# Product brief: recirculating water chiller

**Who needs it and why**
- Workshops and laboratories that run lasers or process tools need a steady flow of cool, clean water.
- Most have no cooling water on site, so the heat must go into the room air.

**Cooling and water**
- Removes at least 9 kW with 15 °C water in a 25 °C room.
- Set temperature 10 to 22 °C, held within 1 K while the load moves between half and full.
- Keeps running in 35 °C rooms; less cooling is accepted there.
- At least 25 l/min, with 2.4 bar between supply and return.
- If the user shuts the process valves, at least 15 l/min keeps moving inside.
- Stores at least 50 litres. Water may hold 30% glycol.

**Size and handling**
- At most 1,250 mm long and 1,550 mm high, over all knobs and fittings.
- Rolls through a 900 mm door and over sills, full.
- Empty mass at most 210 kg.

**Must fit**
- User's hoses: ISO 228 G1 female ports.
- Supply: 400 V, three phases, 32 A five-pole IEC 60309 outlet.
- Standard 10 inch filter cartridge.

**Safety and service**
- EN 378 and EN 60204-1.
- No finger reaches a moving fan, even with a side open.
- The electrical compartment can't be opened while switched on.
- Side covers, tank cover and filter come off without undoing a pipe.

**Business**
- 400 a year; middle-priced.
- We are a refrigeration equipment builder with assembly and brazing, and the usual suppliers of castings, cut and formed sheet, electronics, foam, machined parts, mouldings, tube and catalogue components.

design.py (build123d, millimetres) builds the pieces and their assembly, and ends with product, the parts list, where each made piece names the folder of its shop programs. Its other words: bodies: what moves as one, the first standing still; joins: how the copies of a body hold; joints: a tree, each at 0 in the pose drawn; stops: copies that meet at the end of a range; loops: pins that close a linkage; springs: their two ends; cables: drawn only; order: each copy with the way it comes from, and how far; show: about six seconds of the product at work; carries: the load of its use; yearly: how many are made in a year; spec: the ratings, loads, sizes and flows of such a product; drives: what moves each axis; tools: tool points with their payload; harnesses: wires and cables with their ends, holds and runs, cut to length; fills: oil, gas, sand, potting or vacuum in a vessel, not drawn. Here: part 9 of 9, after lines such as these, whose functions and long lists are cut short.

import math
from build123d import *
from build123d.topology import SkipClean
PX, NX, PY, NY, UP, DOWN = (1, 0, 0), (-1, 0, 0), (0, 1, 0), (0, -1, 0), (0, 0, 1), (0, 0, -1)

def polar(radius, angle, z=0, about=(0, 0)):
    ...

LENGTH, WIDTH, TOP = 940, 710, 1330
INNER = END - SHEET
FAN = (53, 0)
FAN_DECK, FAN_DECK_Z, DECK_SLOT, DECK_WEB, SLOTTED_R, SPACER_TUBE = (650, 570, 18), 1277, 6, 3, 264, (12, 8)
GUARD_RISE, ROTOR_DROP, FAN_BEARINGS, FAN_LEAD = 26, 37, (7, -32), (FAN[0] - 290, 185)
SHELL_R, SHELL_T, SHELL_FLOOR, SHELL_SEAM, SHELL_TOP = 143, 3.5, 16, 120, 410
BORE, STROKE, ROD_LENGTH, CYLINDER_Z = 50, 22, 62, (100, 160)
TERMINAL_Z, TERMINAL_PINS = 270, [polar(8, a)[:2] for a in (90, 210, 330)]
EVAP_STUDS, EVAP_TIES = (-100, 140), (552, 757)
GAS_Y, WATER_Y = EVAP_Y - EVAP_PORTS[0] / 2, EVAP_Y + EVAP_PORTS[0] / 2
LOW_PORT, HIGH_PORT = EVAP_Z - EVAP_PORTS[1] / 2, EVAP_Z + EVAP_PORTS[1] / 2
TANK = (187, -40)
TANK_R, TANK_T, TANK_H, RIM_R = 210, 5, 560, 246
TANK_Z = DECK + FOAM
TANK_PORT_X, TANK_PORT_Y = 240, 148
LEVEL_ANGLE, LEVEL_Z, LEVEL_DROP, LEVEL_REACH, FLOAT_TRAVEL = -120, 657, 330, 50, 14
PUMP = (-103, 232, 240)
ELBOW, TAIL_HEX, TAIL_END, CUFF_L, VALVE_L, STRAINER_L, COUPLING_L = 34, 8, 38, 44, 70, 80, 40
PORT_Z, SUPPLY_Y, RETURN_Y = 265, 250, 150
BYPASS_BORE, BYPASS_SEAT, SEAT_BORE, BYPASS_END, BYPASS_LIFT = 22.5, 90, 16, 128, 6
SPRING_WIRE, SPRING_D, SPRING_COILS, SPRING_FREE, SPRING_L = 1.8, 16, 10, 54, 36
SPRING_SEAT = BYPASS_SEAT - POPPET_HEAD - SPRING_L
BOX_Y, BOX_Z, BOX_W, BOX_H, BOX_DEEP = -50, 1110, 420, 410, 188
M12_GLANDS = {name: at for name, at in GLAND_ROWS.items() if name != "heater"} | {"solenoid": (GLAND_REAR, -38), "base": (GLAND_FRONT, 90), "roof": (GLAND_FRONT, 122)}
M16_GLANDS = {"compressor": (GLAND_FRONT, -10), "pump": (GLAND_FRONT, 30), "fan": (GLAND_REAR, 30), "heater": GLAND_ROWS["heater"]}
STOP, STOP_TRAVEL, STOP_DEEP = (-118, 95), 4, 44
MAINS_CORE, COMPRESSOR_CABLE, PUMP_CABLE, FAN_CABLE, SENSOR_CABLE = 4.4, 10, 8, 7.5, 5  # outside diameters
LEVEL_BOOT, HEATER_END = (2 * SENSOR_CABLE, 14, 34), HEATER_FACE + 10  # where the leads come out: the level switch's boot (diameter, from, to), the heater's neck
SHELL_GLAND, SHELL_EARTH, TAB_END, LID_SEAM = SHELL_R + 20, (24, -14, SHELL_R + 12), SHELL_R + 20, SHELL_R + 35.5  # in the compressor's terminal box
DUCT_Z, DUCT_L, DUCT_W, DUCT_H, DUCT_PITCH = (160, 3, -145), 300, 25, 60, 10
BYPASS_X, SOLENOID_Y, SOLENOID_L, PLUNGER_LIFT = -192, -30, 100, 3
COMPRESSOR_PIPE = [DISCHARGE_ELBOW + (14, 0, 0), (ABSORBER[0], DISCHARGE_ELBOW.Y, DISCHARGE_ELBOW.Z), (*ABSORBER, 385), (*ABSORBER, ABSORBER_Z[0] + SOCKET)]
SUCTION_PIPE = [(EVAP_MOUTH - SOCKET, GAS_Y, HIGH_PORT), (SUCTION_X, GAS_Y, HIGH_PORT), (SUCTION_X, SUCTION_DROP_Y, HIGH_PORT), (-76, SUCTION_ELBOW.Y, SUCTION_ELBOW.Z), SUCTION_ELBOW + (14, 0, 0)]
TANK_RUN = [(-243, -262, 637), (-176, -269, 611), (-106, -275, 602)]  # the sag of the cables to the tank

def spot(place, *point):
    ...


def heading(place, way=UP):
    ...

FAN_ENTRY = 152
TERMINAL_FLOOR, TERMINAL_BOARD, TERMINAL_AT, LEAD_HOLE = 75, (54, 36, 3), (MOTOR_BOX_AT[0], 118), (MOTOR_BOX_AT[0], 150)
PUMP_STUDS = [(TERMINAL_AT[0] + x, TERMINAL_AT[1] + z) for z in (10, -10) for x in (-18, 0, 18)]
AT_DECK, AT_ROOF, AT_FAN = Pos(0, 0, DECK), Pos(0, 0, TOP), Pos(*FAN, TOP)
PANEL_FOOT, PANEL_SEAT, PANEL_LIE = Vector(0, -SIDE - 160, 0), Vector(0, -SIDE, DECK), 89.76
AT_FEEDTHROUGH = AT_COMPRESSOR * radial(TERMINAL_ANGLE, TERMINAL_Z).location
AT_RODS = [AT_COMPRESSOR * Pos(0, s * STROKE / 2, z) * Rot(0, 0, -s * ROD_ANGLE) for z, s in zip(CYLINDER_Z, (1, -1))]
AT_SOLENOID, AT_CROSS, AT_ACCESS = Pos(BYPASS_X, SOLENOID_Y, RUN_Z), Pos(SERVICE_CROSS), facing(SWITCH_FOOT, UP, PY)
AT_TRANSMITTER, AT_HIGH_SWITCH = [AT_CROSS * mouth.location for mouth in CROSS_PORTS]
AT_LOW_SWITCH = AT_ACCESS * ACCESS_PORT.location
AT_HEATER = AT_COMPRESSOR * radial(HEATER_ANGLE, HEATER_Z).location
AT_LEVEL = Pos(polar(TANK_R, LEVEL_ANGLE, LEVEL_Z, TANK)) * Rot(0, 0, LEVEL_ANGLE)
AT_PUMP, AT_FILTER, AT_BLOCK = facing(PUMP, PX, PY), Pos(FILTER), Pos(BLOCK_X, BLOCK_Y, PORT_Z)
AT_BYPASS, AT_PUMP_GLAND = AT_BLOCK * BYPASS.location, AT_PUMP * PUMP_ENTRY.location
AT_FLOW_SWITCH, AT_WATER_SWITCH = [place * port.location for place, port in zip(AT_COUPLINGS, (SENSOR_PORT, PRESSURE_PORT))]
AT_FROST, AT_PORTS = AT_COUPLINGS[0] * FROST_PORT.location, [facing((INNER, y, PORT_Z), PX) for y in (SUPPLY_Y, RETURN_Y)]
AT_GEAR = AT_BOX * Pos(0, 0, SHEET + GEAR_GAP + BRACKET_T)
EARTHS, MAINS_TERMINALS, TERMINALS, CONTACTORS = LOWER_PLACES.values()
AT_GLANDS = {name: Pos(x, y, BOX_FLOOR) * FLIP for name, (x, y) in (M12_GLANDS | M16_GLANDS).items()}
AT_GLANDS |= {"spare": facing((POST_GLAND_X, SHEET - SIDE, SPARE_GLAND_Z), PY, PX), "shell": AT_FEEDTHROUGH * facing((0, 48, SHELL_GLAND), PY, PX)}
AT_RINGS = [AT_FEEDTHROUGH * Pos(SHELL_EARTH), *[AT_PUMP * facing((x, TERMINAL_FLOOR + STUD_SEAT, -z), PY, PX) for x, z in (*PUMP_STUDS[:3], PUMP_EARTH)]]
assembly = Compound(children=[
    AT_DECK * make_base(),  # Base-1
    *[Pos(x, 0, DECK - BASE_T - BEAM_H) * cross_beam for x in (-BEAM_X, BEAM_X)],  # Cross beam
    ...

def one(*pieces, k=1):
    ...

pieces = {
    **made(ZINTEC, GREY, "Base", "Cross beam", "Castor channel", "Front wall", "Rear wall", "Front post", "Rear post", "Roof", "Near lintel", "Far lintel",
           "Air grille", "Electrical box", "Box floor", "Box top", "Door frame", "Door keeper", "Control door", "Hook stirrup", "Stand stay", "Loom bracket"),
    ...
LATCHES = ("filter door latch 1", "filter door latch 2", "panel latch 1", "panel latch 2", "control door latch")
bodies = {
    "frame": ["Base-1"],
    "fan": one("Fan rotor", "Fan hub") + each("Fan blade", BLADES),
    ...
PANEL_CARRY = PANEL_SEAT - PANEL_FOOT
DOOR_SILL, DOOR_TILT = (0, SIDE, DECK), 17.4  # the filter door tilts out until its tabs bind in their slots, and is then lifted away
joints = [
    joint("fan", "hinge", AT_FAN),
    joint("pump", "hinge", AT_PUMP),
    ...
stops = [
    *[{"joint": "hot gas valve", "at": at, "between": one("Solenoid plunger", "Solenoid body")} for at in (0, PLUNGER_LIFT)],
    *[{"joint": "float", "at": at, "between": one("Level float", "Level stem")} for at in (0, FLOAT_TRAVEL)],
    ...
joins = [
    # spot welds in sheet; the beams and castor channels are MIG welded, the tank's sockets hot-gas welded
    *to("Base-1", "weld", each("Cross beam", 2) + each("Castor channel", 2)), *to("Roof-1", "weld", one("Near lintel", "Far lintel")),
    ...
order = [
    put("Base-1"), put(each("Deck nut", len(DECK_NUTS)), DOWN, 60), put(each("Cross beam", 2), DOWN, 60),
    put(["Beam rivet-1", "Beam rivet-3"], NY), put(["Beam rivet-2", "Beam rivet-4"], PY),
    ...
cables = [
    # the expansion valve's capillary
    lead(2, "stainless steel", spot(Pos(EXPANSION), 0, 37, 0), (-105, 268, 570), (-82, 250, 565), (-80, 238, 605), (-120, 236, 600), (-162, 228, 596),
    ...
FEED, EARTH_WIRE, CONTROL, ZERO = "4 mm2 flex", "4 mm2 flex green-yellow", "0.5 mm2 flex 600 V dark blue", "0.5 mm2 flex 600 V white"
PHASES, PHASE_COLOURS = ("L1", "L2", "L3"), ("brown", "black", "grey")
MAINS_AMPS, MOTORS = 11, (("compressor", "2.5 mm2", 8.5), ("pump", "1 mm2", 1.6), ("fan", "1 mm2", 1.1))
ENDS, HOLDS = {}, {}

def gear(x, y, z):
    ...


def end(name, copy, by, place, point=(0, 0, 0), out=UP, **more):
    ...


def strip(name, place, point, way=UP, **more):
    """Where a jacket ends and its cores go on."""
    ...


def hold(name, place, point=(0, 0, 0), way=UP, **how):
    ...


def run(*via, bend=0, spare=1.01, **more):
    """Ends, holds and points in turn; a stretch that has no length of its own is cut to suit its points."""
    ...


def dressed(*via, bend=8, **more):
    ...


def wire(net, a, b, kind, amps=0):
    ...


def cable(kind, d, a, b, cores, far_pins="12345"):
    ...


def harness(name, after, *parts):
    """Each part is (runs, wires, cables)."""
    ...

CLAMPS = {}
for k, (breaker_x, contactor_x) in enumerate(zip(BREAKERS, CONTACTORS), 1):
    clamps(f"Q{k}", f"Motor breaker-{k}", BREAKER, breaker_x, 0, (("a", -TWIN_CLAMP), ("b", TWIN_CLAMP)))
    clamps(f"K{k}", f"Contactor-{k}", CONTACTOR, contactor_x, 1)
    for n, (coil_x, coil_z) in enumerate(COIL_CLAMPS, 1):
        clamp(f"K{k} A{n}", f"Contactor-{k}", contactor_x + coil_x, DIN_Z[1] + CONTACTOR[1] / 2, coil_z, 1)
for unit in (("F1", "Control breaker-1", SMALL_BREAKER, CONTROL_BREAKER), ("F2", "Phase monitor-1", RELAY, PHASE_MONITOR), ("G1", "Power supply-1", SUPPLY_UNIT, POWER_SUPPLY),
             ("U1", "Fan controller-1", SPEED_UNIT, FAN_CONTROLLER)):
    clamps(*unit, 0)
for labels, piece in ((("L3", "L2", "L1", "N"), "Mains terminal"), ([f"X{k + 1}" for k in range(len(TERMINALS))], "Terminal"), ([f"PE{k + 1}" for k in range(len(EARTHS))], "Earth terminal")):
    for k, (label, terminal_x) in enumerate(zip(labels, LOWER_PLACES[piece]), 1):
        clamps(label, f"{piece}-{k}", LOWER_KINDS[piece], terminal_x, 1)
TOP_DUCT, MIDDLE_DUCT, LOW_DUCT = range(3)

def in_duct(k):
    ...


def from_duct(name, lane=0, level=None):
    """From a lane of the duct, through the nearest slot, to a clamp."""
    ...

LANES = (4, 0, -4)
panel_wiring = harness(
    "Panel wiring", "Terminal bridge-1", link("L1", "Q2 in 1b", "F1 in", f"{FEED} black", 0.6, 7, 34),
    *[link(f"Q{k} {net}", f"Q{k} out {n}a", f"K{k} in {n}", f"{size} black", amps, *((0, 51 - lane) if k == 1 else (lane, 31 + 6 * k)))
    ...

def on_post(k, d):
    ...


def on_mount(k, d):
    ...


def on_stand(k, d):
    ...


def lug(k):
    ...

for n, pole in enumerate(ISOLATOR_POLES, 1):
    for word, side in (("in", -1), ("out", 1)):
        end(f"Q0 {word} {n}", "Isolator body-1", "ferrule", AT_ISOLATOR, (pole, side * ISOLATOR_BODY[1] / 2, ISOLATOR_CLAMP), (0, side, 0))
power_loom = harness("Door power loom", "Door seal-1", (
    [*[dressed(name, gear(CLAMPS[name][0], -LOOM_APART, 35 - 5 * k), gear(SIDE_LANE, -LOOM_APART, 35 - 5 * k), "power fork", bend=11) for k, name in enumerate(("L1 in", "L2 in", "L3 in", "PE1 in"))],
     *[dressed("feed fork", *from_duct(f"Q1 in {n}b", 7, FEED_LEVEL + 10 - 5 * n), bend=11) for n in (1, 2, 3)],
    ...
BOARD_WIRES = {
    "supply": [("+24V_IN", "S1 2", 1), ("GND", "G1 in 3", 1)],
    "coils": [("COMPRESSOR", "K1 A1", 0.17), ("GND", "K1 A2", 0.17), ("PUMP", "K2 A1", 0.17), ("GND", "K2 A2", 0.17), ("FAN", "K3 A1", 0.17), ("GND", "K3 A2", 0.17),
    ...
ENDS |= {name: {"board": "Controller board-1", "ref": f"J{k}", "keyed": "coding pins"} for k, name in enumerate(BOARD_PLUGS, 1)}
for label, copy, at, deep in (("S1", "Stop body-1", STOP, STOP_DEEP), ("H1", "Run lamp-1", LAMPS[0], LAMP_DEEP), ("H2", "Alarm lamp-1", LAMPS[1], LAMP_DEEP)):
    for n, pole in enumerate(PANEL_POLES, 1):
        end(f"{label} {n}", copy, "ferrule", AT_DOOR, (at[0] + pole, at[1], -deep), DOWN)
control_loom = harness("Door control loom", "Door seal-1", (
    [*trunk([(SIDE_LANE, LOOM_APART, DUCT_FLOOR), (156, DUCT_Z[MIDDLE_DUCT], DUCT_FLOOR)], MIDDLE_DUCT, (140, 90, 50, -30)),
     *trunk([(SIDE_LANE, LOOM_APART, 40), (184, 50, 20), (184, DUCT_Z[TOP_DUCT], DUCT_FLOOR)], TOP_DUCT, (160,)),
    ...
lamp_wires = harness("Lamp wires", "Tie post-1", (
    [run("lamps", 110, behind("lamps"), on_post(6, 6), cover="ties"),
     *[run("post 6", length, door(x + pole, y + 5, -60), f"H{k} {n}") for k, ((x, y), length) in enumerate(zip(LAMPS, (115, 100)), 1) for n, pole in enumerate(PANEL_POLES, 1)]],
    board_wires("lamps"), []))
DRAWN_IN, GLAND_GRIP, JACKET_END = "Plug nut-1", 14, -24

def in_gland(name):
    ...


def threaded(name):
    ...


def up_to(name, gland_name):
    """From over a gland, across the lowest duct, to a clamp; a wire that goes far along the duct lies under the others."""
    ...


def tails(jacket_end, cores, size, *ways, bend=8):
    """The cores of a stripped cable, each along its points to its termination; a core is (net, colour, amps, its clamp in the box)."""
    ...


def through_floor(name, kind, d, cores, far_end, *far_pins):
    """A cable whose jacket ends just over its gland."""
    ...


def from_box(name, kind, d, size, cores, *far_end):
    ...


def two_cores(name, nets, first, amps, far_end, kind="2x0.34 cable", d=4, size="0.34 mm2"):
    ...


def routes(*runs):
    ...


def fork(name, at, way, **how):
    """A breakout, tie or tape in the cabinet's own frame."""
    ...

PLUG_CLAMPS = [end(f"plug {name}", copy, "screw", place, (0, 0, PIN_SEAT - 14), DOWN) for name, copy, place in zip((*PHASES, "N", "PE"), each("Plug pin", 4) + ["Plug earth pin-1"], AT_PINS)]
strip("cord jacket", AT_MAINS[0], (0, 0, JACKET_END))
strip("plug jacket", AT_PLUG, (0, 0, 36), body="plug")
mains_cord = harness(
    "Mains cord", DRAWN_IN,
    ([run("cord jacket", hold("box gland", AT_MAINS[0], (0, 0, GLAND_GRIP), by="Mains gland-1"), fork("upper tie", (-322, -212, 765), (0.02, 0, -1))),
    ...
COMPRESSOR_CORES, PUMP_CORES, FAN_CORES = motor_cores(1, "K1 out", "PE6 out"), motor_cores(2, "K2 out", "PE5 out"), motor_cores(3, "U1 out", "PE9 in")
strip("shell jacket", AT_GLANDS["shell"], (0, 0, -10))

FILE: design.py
compressor_cable = harness(
    "Compressor cable", DRAWN_IN, *from_box("compressor", "4x2.5 cable", COMPRESSOR_CABLE, "2.5 mm2", COMPRESSOR_CORES, "shell jacket"),
    routes(run(in_gland("compressor"), (-348, -10, 800), (-380, -2, 690), (-360, 8, 570), in_gland("shell"), "shell jacket")),  # bowed, as the compressor rocks on its mounts
    tails("shell jacket", COMPRESSOR_CORES, "2.5 mm2", *[[end(f"compressor T{n}", "Compressor feedthrough-1", "flag 6.3", AT_FEEDTHROUGH, (*pin, TAB_END), PY)] for n, pin in enumerate(TERMINAL_PINS, 1)],
          [end("compressor earth", "Compressor dome-1", "ring M4", AT_RINGS[0], out=PY, row=heading(AT_RINGS[0]))]))

strip("motor jacket", AT_PUMP_GLAND, (0, 0, -11))
PUMP_RINGS = [end(f"pump {name}", copy, "ring M4", place, out=PY, row=UP) for name, copy, place in zip(("U1", "V1", "W1", "earth"), 3 * ["Pump terminals-1"] + ["Pump motor-1"], AT_RINGS[1:])]
pump_cable = harness(
    "Pump cable and base earth", DRAWN_IN, *from_box("pump", "4x1 cable", PUMP_CABLE, "1 mm2", PUMP_CORES, "motor jacket"),
    routes(run(in_gland("pump"), (-350, 45, 820), (-378, 150, 775), on_stand(1, 12)), run("stand tie 1", on_stand(2, 12), on_stand(3, 12), spare=1),
           run("stand tie 3", (-378, 165, 360), (-340, 122, 332), (-285, 128, 330), hold("motor gland", AT_PUMP_GLAND, (0, 0, GLAND_GRIP), by="Pump gland-1"), "motor jacket")),
    tails("motor jacket", PUMP_CORES, "1 mm2", *[[(-275, ENDS[name]["at"][1], 329), name] for name in PUMP_RINGS]),
    ([dressed(in_gland("base"), spot(AT_GLANDS["base"], 0, 0, -16), gear(-156, -162, 45), gear(EARTHS[7], -115, 22), threaded("PE8 out"), bend=11), run("base gland", (-352, 105, 830), (-380, 160, 770), "stand tie 1"),
      run("stand tie 3", on_stand(4, MAINS_CORE), (-395, 160, 190), (-395, 142, 160), lug(3))], [wire("PE", "PE8 out", lug(3), EARTH_WIRE)], []))
box_earth = harness("Box earth", DRAWN_IN, (
    [dressed("PE1 out", gear(EARTHS[0], -115, 20), gear(195, -115, 30), gear(203, -100, 65), gear(205, -105, 91), lug(1), bend=11)], [wire("PE", "PE1 out", lug(1), EARTH_WIRE)], []))
roof_earth = harness("Roof earth", DRAWN_IN, (
    [dressed(threaded("PE9 out"), gear(EARTHS[8], -115, 22), gear(-172, -170, 48), in_gland("roof"), bend=11),
     run("roof gland", (-352, 130, 855), (-390, 160, 855), (-413, 170, 905), *[on_mount(k, MAINS_CORE) for k in (1, 2, 3)], (-418, 172, 1305), lug(4))], [wire("PE", "PE9 out", lug(4), EARTH_WIRE)], []))

# The fan's circuit: from K3 up the latch side to U1, and from U1 down the same bundle to its cable. Under the box the hot gas valve's grey cable is tied to it, clear of the discharge pipe
FAN_WAY, RISER, RISER_LEVEL = math.degrees(math.atan2(FAN_LEAD[1] - FAN[1], FAN_LEAD[0] - FAN[0])), -188, 37
end("fan motor", "Fan stator-1", "lead", AT_FAN, polar(24, FAN_ENTRY, GUARD_RISE + 7), polar(1, FAN_ENTRY))
end("hot gas coil", "Solenoid coil-1", "screw", AT_SOLENOID, (0, 70, 28), PY, drawn="Solenoid plug-1", fitted_in_place=True)  # EN 175301-803 A, wired on the spot
hold("riser foot", AT_GEAR, (-160, DUCT_Z[LOW_DUCT], 22), NX)
hold("riser fork", AT_GEAR, (RISER, -42, RISER_LEVEL), PY)
hold("riser head", AT_GEAR, (-162, DUCT_Z[TOP_DUCT], RISER_LEVEL), PX)
fork("sag fork", (-309, 58, 780), (0.6, 0.5, -0.7))
fork("coil fork", (-230, 158, 825), (0.1, 0.15, 1))
fan_cable = harness(
    "Fan and solenoid cables", DRAWN_IN, through_floor("fan", "4x1 cable", FAN_CABLE, FAN_CORES, "fan motor"),
    *two_cores("solenoid", ("HOT_GAS", "GND"), 21, 0.42, "hot gas coil", "2x0.5 grey cable", SENSOR_CABLE, "0.5 mm2"),
    ([dressed("fan jacket", (*M16_GLANDS["fan"], BOX_Z + DUCT_Z[LOW_DUCT]), "riser foot", bend=14, **in_duct(LOW_DUCT)),
      *[dressed("riser foot", *from_duct(f"K3 out {n}", 0, 32 - 3 * n)) for n in (1, 2, 3)],
      dressed("riser foot", gear(RISER, DUCT_Z[LOW_DUCT], 22), "riser fork", gear(RISER, DUCT_Z[TOP_DUCT], RISER_LEVEL), "riser head", bend=14, cover="ties"),
      *[dressed("riser fork", gear(RISER, DUCT_Z[MIDDLE_DUCT] + lane, RISER_LEVEL), *from_duct(f"U1 out {n}", lane)) for n, lane in enumerate(LANES, 1)],
      *[dressed("riser fork", gear(RISER, y, RISER_LEVEL), gear(CLAMPS[name][0], y, 22), name) for name, y in (("PE7 in", -14), ("PE9 in", -18))],
      *[dressed("riser head", *from_duct(f"U1 in {n}", n)) for n in (1, 2, 3, 5)]],
     [*[wire(f"K3 {net}", f"K3 out {n}", f"U1 in {n}", "1 mm2 black", MOTORS[2][2]) for n, net in enumerate(PHASES, 1)], wire("PE", "PE7 in", "U1 in 5", "1 mm2 green-yellow"),
      *[wire(net, f"fan jacket.{k}", threaded(name), f"1 mm2 {colour}", amps) for k, (net, colour, amps, name) in enumerate(FAN_CORES, 1)]], []),
    routes(run("fan gland", (-316, 34, 820), "sag fork"), run("solenoid gland", (-320, -25, 845), (-324, 25, 808), "sag fork"),
           run("sag fork", (-286, 85, 750), (-250, 128, 760), "coil fork", cover="ties"), run("coil fork", (-205, 160, 862), (-172, 142, 832), (-178, 122, 765), "hot gas coil", bend=20),
           run("coil fork", fork("suction tape", (*FAN_LEAD, HIGH_PORT), UP, by="tape", on="Bulb lagging-1")),
           run("suction tape", hold("deck grommet", Pos(*FAN_LEAD, FAN_DECK_Z), by="Grommet-2"), hold("roof grommet", Pos(*FAN_LEAD, TOP), by="Grommet-1"), spare=1.003),
           run("roof grommet", (*FAN_LEAD, TOP + 42), spot(AT_FAN, *polar(290, FAN_WAY, 38)),
               *[hold(f"guard tie {k}", AT_FAN, polar(r, FAN_WAY, z), polar(-10, FAN_WAY, 1), tie="Fan guard-1") for k, (r, z) in enumerate(((228, 17), (124, 28)), 1)], "fan motor", bend=30)))

# Down the service side: the heater's two sheathed red leads, the transmitter and the high-pressure switch, and the two cables to the tank, one with its spare length in a loop
HEATER_LEADS = [end(f"heater {k}", "Crankcase heater-1", "lead", AT_HEATER, (x, 0, HEATER_END)) for k, x in enumerate((-2.5, 2.5), 1)]
end("transmitter", "Pressure transmitter-1", "M12 4", AT_TRANSMITTER, (-26, 0, 73), NX, drawn="Transmitter plug-1")  # IEC 61076-2-101 A: the loop on pins 1 and 3
end("high switch", "High switch cap-1", "lead", AT_HIGH_SWITCH, (0, 0, 38))
for name, side in (("Pt100", 1), ("float", -1)):
    end(name, "Level boot-1", "lead", AT_LEVEL, (LEVEL_BOOT[2], 0, side * SENSOR_CABLE / 2), PX)
fork("gather", (-351, -190, 812), (0, -1, -1.5))
fork("tank fork", (-308, -243, 722), (0.2, -0.4, -1))
fork("loop fork", (3, -283, 637), (1, 0, 0.35))
fork("loop tie", (3, -289, 635), (1, 0, 0.35))
fork("cross fork", (-317, -260, 545), DOWN)
fork("heater fork", (-316, -265, 295), (0.3, 0, -1))
service_cables = harness(
    "Service side cables", DRAWN_IN,
    *[([run(in_gland("heater"), strip(f"heater sheath {k}", AT_GLANDS["heater"], (0, 4 * k - 6, JACKET_END))), dressed(f"heater sheath {k}", *up_to(f"X{k} out", "heater")),
        run("heater fork", (-312 + 6 * k, -272, 235), spot(AT_HEATER, 0, 8, HEATER_END + 20), lead_end)],
       [wire(net, f"heater sheath {k}", f"X{k} out", f"0.75 mm2 {colour} silicone", 0.15)], [cable("1x0.75 red silicone cable", 4, f"heater sheath {k}", lead_end, [(net, colour, 0.15)])])
      for k, (net, colour, lead_end) in enumerate(zip(("N", "F1 L"), ("light blue", "brown"), HEATER_LEADS), 1)],
    *from_box("transmitter", "2x0.25 cable", 4, "0.25 mm2", [("+24V", "brown", 0.02, "X3 out"), ("LOOP", "blue", 0.02, "X4 out")], "transmitter", "13"),
    *two_cores("level", ("+24V", "LEVEL"), 5, 0.001, "float", d=SENSOR_CABLE),
    *from_box("Pt100", "4x0.25 screened cable", SENSOR_CABLE, "0.25 mm2",
              [*[(net, colour, amps, name.replace("in", "out")) for (net, name, amps), colour in zip(BOARD_WIRES["sensors"], ("red", "red", "white", "white"))], ("screen", "black", 0, "PE4 out")], "Pt100"),
    *two_cores("high", ("CHAIN", "SUCTION"), 11, 0.17, "high switch"),
    routes(*[run(f"{name} gland", length, "gather") for name, length in (("heater", 100), ("transmitter", 86), ("level", 104), ("Pt100", 94), ("high", 114))],
           run("gather", (-338, -224, 772), "tank fork", (-282, -255, 662), *TANK_RUN, "loop fork", cover="ties"), run("loop fork", (50, -279, 654), "Pt100"),
           run("loop fork", *[(x, -292, z) for x, z in ((72, 634), (93, 584), (75, 547), (39, 536), (-8, 550), (-31, 596))], "loop tie"), run("loop tie", (52, -283, 650), "float", cover="ties"),
           run("tank fork", (-312, -255, 677), "cross fork", (-325, -262, 380), "heater fork", spare=1, cover="ties"),
           run("cross fork", 108, (-335, -274, 490), "transmitter"), run("cross fork", (-335, -258, 450), (-368, -272, 400), "high switch")))

# Toward the evaporator: the low-pressure switch, the flow and water switches and the frost sensor. On lagging they are taped, as a tie would cut into the foam
for name, copy, place, tip in (("low switch", "Low switch cap-1", AT_LOW_SWITCH, 38), ("flow switch", "Flow switch-1", AT_FLOW_SWITCH, 40), ("frost sensor", "Frost sensor-1", AT_FROST, 30),
                               ("water switch", "Water switch cap-1", AT_WATER_SWITCH, 38)):
    end(name, copy, "lead", place, (0, 0, tip))
LAGGING_TAPES = [((-198, GAS_Y - 10, HIGH_PORT - 26), PX), ((-135, GAS_Y - 29, HIGH_PORT - 3), (1, -0.3, 0.8))]  # behind the equaliser pipe
evaporator_cables = harness(
    "Evaporator side cables", DRAWN_IN,
    *two_cores("low", ("SUCTION", "FLOW"), 13, 0.17, "low switch"), *two_cores("flow", ("FLOW", "+24V"), 15, 0.17, "flow switch"),
    *two_cores("water", ("+24V", "WATER"), 17, 0.001, "water switch"), *two_cores("frost", ("FROST", "GND"), 19, 0.001, "frost sensor"),
    routes(*[run(f"{name} gland", (M12_GLANDS[name][0], M12_GLANDS[name][1] + 16, 862), on_post(7, 10)) for name in ("low", "flow", "water", "frost")], run("post 7", on_post(8, 10), spare=1),
           run("post 8", (-305, 105, 872), (-235, 160, 905), *[fork(f"lagging tape {k}", *at, by="tape", on="Bulb lagging-1") for k, at in enumerate(LAGGING_TAPES, 1)],
               (-112, 172, 985), (-108, 160, 1040), (-90, 124, 1050), "low switch", bend=20),
           run("post 8", (-327, 100, 860), (-325, 165, 820), *[fork(f"band tie {k}", (-325, 175.5, EVAP_TIES[k - 1]), DOWN, tie=f"Evaporator tie-{k}") for k in (2, 1)], cover="ties"),
           run("band tie 1", (-305, 172, 440), (-265, 215, 405), (-225, 275, 398), "frost sensor"),
           run("band tie 1", (-305, 174, 515), (-255, 172, 535), fork("face fork", (-236, 215, 560), (0.1, 1, 0.2)), cover="ties"), run("face fork", (-218, 272, 568), "flow switch"),
           run("face fork", (-215, 250, 555), (-150, 255, 510),
               *[fork(f"hose tape {k}", (x, WATER_Y - 21.5, LOW_PORT + 21.5), PX, by="tape", on="Chilled sleeve-1") for k, x in enumerate((-90, -10), 1)], (32, 240, 470), "water switch")))

def motor_leads(k, after, kind, terminals, winding, place, ways):
    """Inside a bought motor, from its terminals to its winding: they come with it."""
    motor, _, amps = MOTORS[k - 1]
    parts = []
    for lead_name, colour, way in zip("UVW", PHASE_COLOURS, ways):
        a, b = [end(f"{motor} {word} {lead_name}", copy, "lead", place, tip, (Vector(toward) - Vector(tip)).normalized())
                for word, copy, tip, toward in (("terminal", terminals, *way[:2]), ("winding", winding, *way[:-3:-1]))]
        parts.append(([dressed(a, *[spot(place, *point) for point in way[1:-1]], b, bend=4)], [wire(f"{motor} {lead_name}", a, b, f"{kind} {colour}", amps)], []))
    return harness(f"Winding leads of the {motor}", after, *parts)


harnesses = [
    panel_wiring, power_loom, control_loom, lamp_wires, mains_cord, compressor_cable, pump_cable, box_earth, roof_earth, fan_cable, service_cables, evaporator_cables,
    motor_leads(1, "Compressor dome-1", "1.5 mm2 PTFE", "Compressor feedthrough-1", "Compressor winding-2", AT_FEEDTHROUGH,
                [[(x, y, SHELL_R - 16), (x, y, 106), (x, 73, 96), (x, 73, 74.5)] for x, y in TERMINAL_PINS]),
    motor_leads(2, "Pump motor-1", "0.5 mm2 PTFE", "Pump terminals-1", "Pump winding-1", AT_PUMP,
                [[*[(x, TERMINAL_FLOOR + 5, -z - out) for out in (8, 14)], *[(LEAD_HOLE[0] + 4 * lane, y, -LEAD_HOLE[1]) for y in (TERMINAL_FLOOR + 5, 53 - 2 * lane)]]
                 for (x, z), lane in zip(PUMP_STUDS, (-1, 0, 1))])]

RUN = {"fan": 1080, "pump": 2160, "compressor": 2160}
product = {
    "name": "Air-cooled recirculating water chiller, 10 kW",
    "yearly": 400,
    "pieces": pieces, "bodies": bodies, "joins": joins, "joints": joints, "stops": stops, "order": order, "cables": cables, "harnesses": harnesses,
    "loops": [{"between": [f"rod {k}", f"piston {k}"], "at": spot(place, ROD_LENGTH, 0, 0), "axis": UP} for k, place in enumerate(AT_RODS, 1)],
    "springs": [{"copy": "Bypass spring-1", "from": ["frame", spot(AT_BYPASS, 0, 0, SPRING_SEAT)], "to": ["bypass", spot(AT_BYPASS, 0, 0, SPRING_SEAT + SPRING_L)]},
                {"copy": "Solenoid spring-1", "from": ["frame", spot(AT_SOLENOID, 0, 0, 47 + PLUNGER_LIFT)], "to": ["hot gas valve", spot(AT_SOLENOID, 0, 0, 32)]}],
    "drives": [
        {"joint": "compressor", "by": one("Compressor stator", "Compressor rotor"), "rated": 10, "peak": 25, "speed": 17400, "brake": False},
        {"joint": "pump", "by": one("Pump motor", "Pump shaft"), "rated": 2.1, "peak": 5, "speed": 17400, "brake": False},
        {"joint": "fan", "by": one("Fan stator", "Fan rotor"), "rated": 2.6, "peak": 5, "speed": 8100, "brake": False},
        {"joint": "hot gas valve", "by": one("Solenoid body", "Solenoid plunger"), "rated": 30, "peak": 40, "speed": 150, "brake": False},
    ],
    "tools": [{"on": "Tank-1", "at": (*TANK, TANK_Z + TANK_T), "payload_kg": 62}],
    "carries": [{"on": ["Tank-1"], "newtons": 610}],
    "fills": [{"in": "Tank-1", "of": "water", "litres": 60}, {"in": "Compressor sump-1", "of": "polyolester oil", "litres": 1.8}],
    "show": [
        {"move": {"lid": 120, "supply valve": 90, "return valve": 90, "float": FLOAT_TRAVEL}, "seconds": 1},
        {"move": {"lid": 0, "isolator": 90}, "seconds": 0.8},
        {"move": {**RUN, "pump gauge": 85, "filter gauge": 50, "hot gas valve": PLUNGER_LIFT}, "seconds": 2.1, "steady": True},
        {"move": {**{name: turn * 4 // 3 for name, turn in RUN.items()}, "supply valve": 0, "bypass": BYPASS_LIFT / 2, "pump gauge": 95}, "seconds": 0.7, "steady": True},
        {"move": {"stop button": STOP_TRAVEL, "isolator": 0, "bypass": 0, "pump gauge": 0, "filter gauge": 0, "hot gas valve": 0, "inlet valve": -90, **dict.fromkeys((*LATCHES[:2], LATCHES[4]), 90)}, "seconds": 0.7},
        {"move": {"control door": 100, "filter door": DOOR_TILT, "service panel.slide": PANEL_CARRY.length}, "seconds": 1},
        {"move": {"filter door": 0, "service panel.turn": PANEL_LIE}, "seconds": 1},
    ],
    "spec": {
        "grams": 270000,
        "volts": 400, "watts": 4400, "bar": 4, "range_c": [9, 25], "rpm": 2900, "meets": ["water", "glycol"], "hot": {"Crankcase heater-1": 80},
        "wetted": one("Tank", "Pump casing", "Impeller", "Stage chamber", "Seal plate", "Evaporator", "Port block", "Port coupling", "Hose tail", "Filter head", "Filter bowl"),
        "flows": [
            {"of": "water", "bar": 4, "in": (INNER + 5, RETURN_Y, PORT_Z), "out": (TANK_PORT_X, TANK_PORT_Y + 5, LOW_PORT), "open": {"inlet valve": 0}, "shut": {"inlet valve": -90}, "bore": 8},
            {"of": "water", "bar": 4, "in": (TANK_PORT_X, TANK_PORT_Y + 5, PUMP[2]), "out": (INNER + 5, SUPPLY_Y, PORT_Z)},
            {"of": "refrigerant R407C", "bar": 28, "in": tuple(COMPRESSOR_PIPE[0]), "out": tuple(SUCTION_PIPE[-1])},
        ],
        "mates": [[f"Port coupling-{k}", "G1", (INNER + COUPLING_L, y, PORT_Z), PX] for k, y in enumerate((SUPPLY_Y, RETURN_Y), 1)],
    },
}
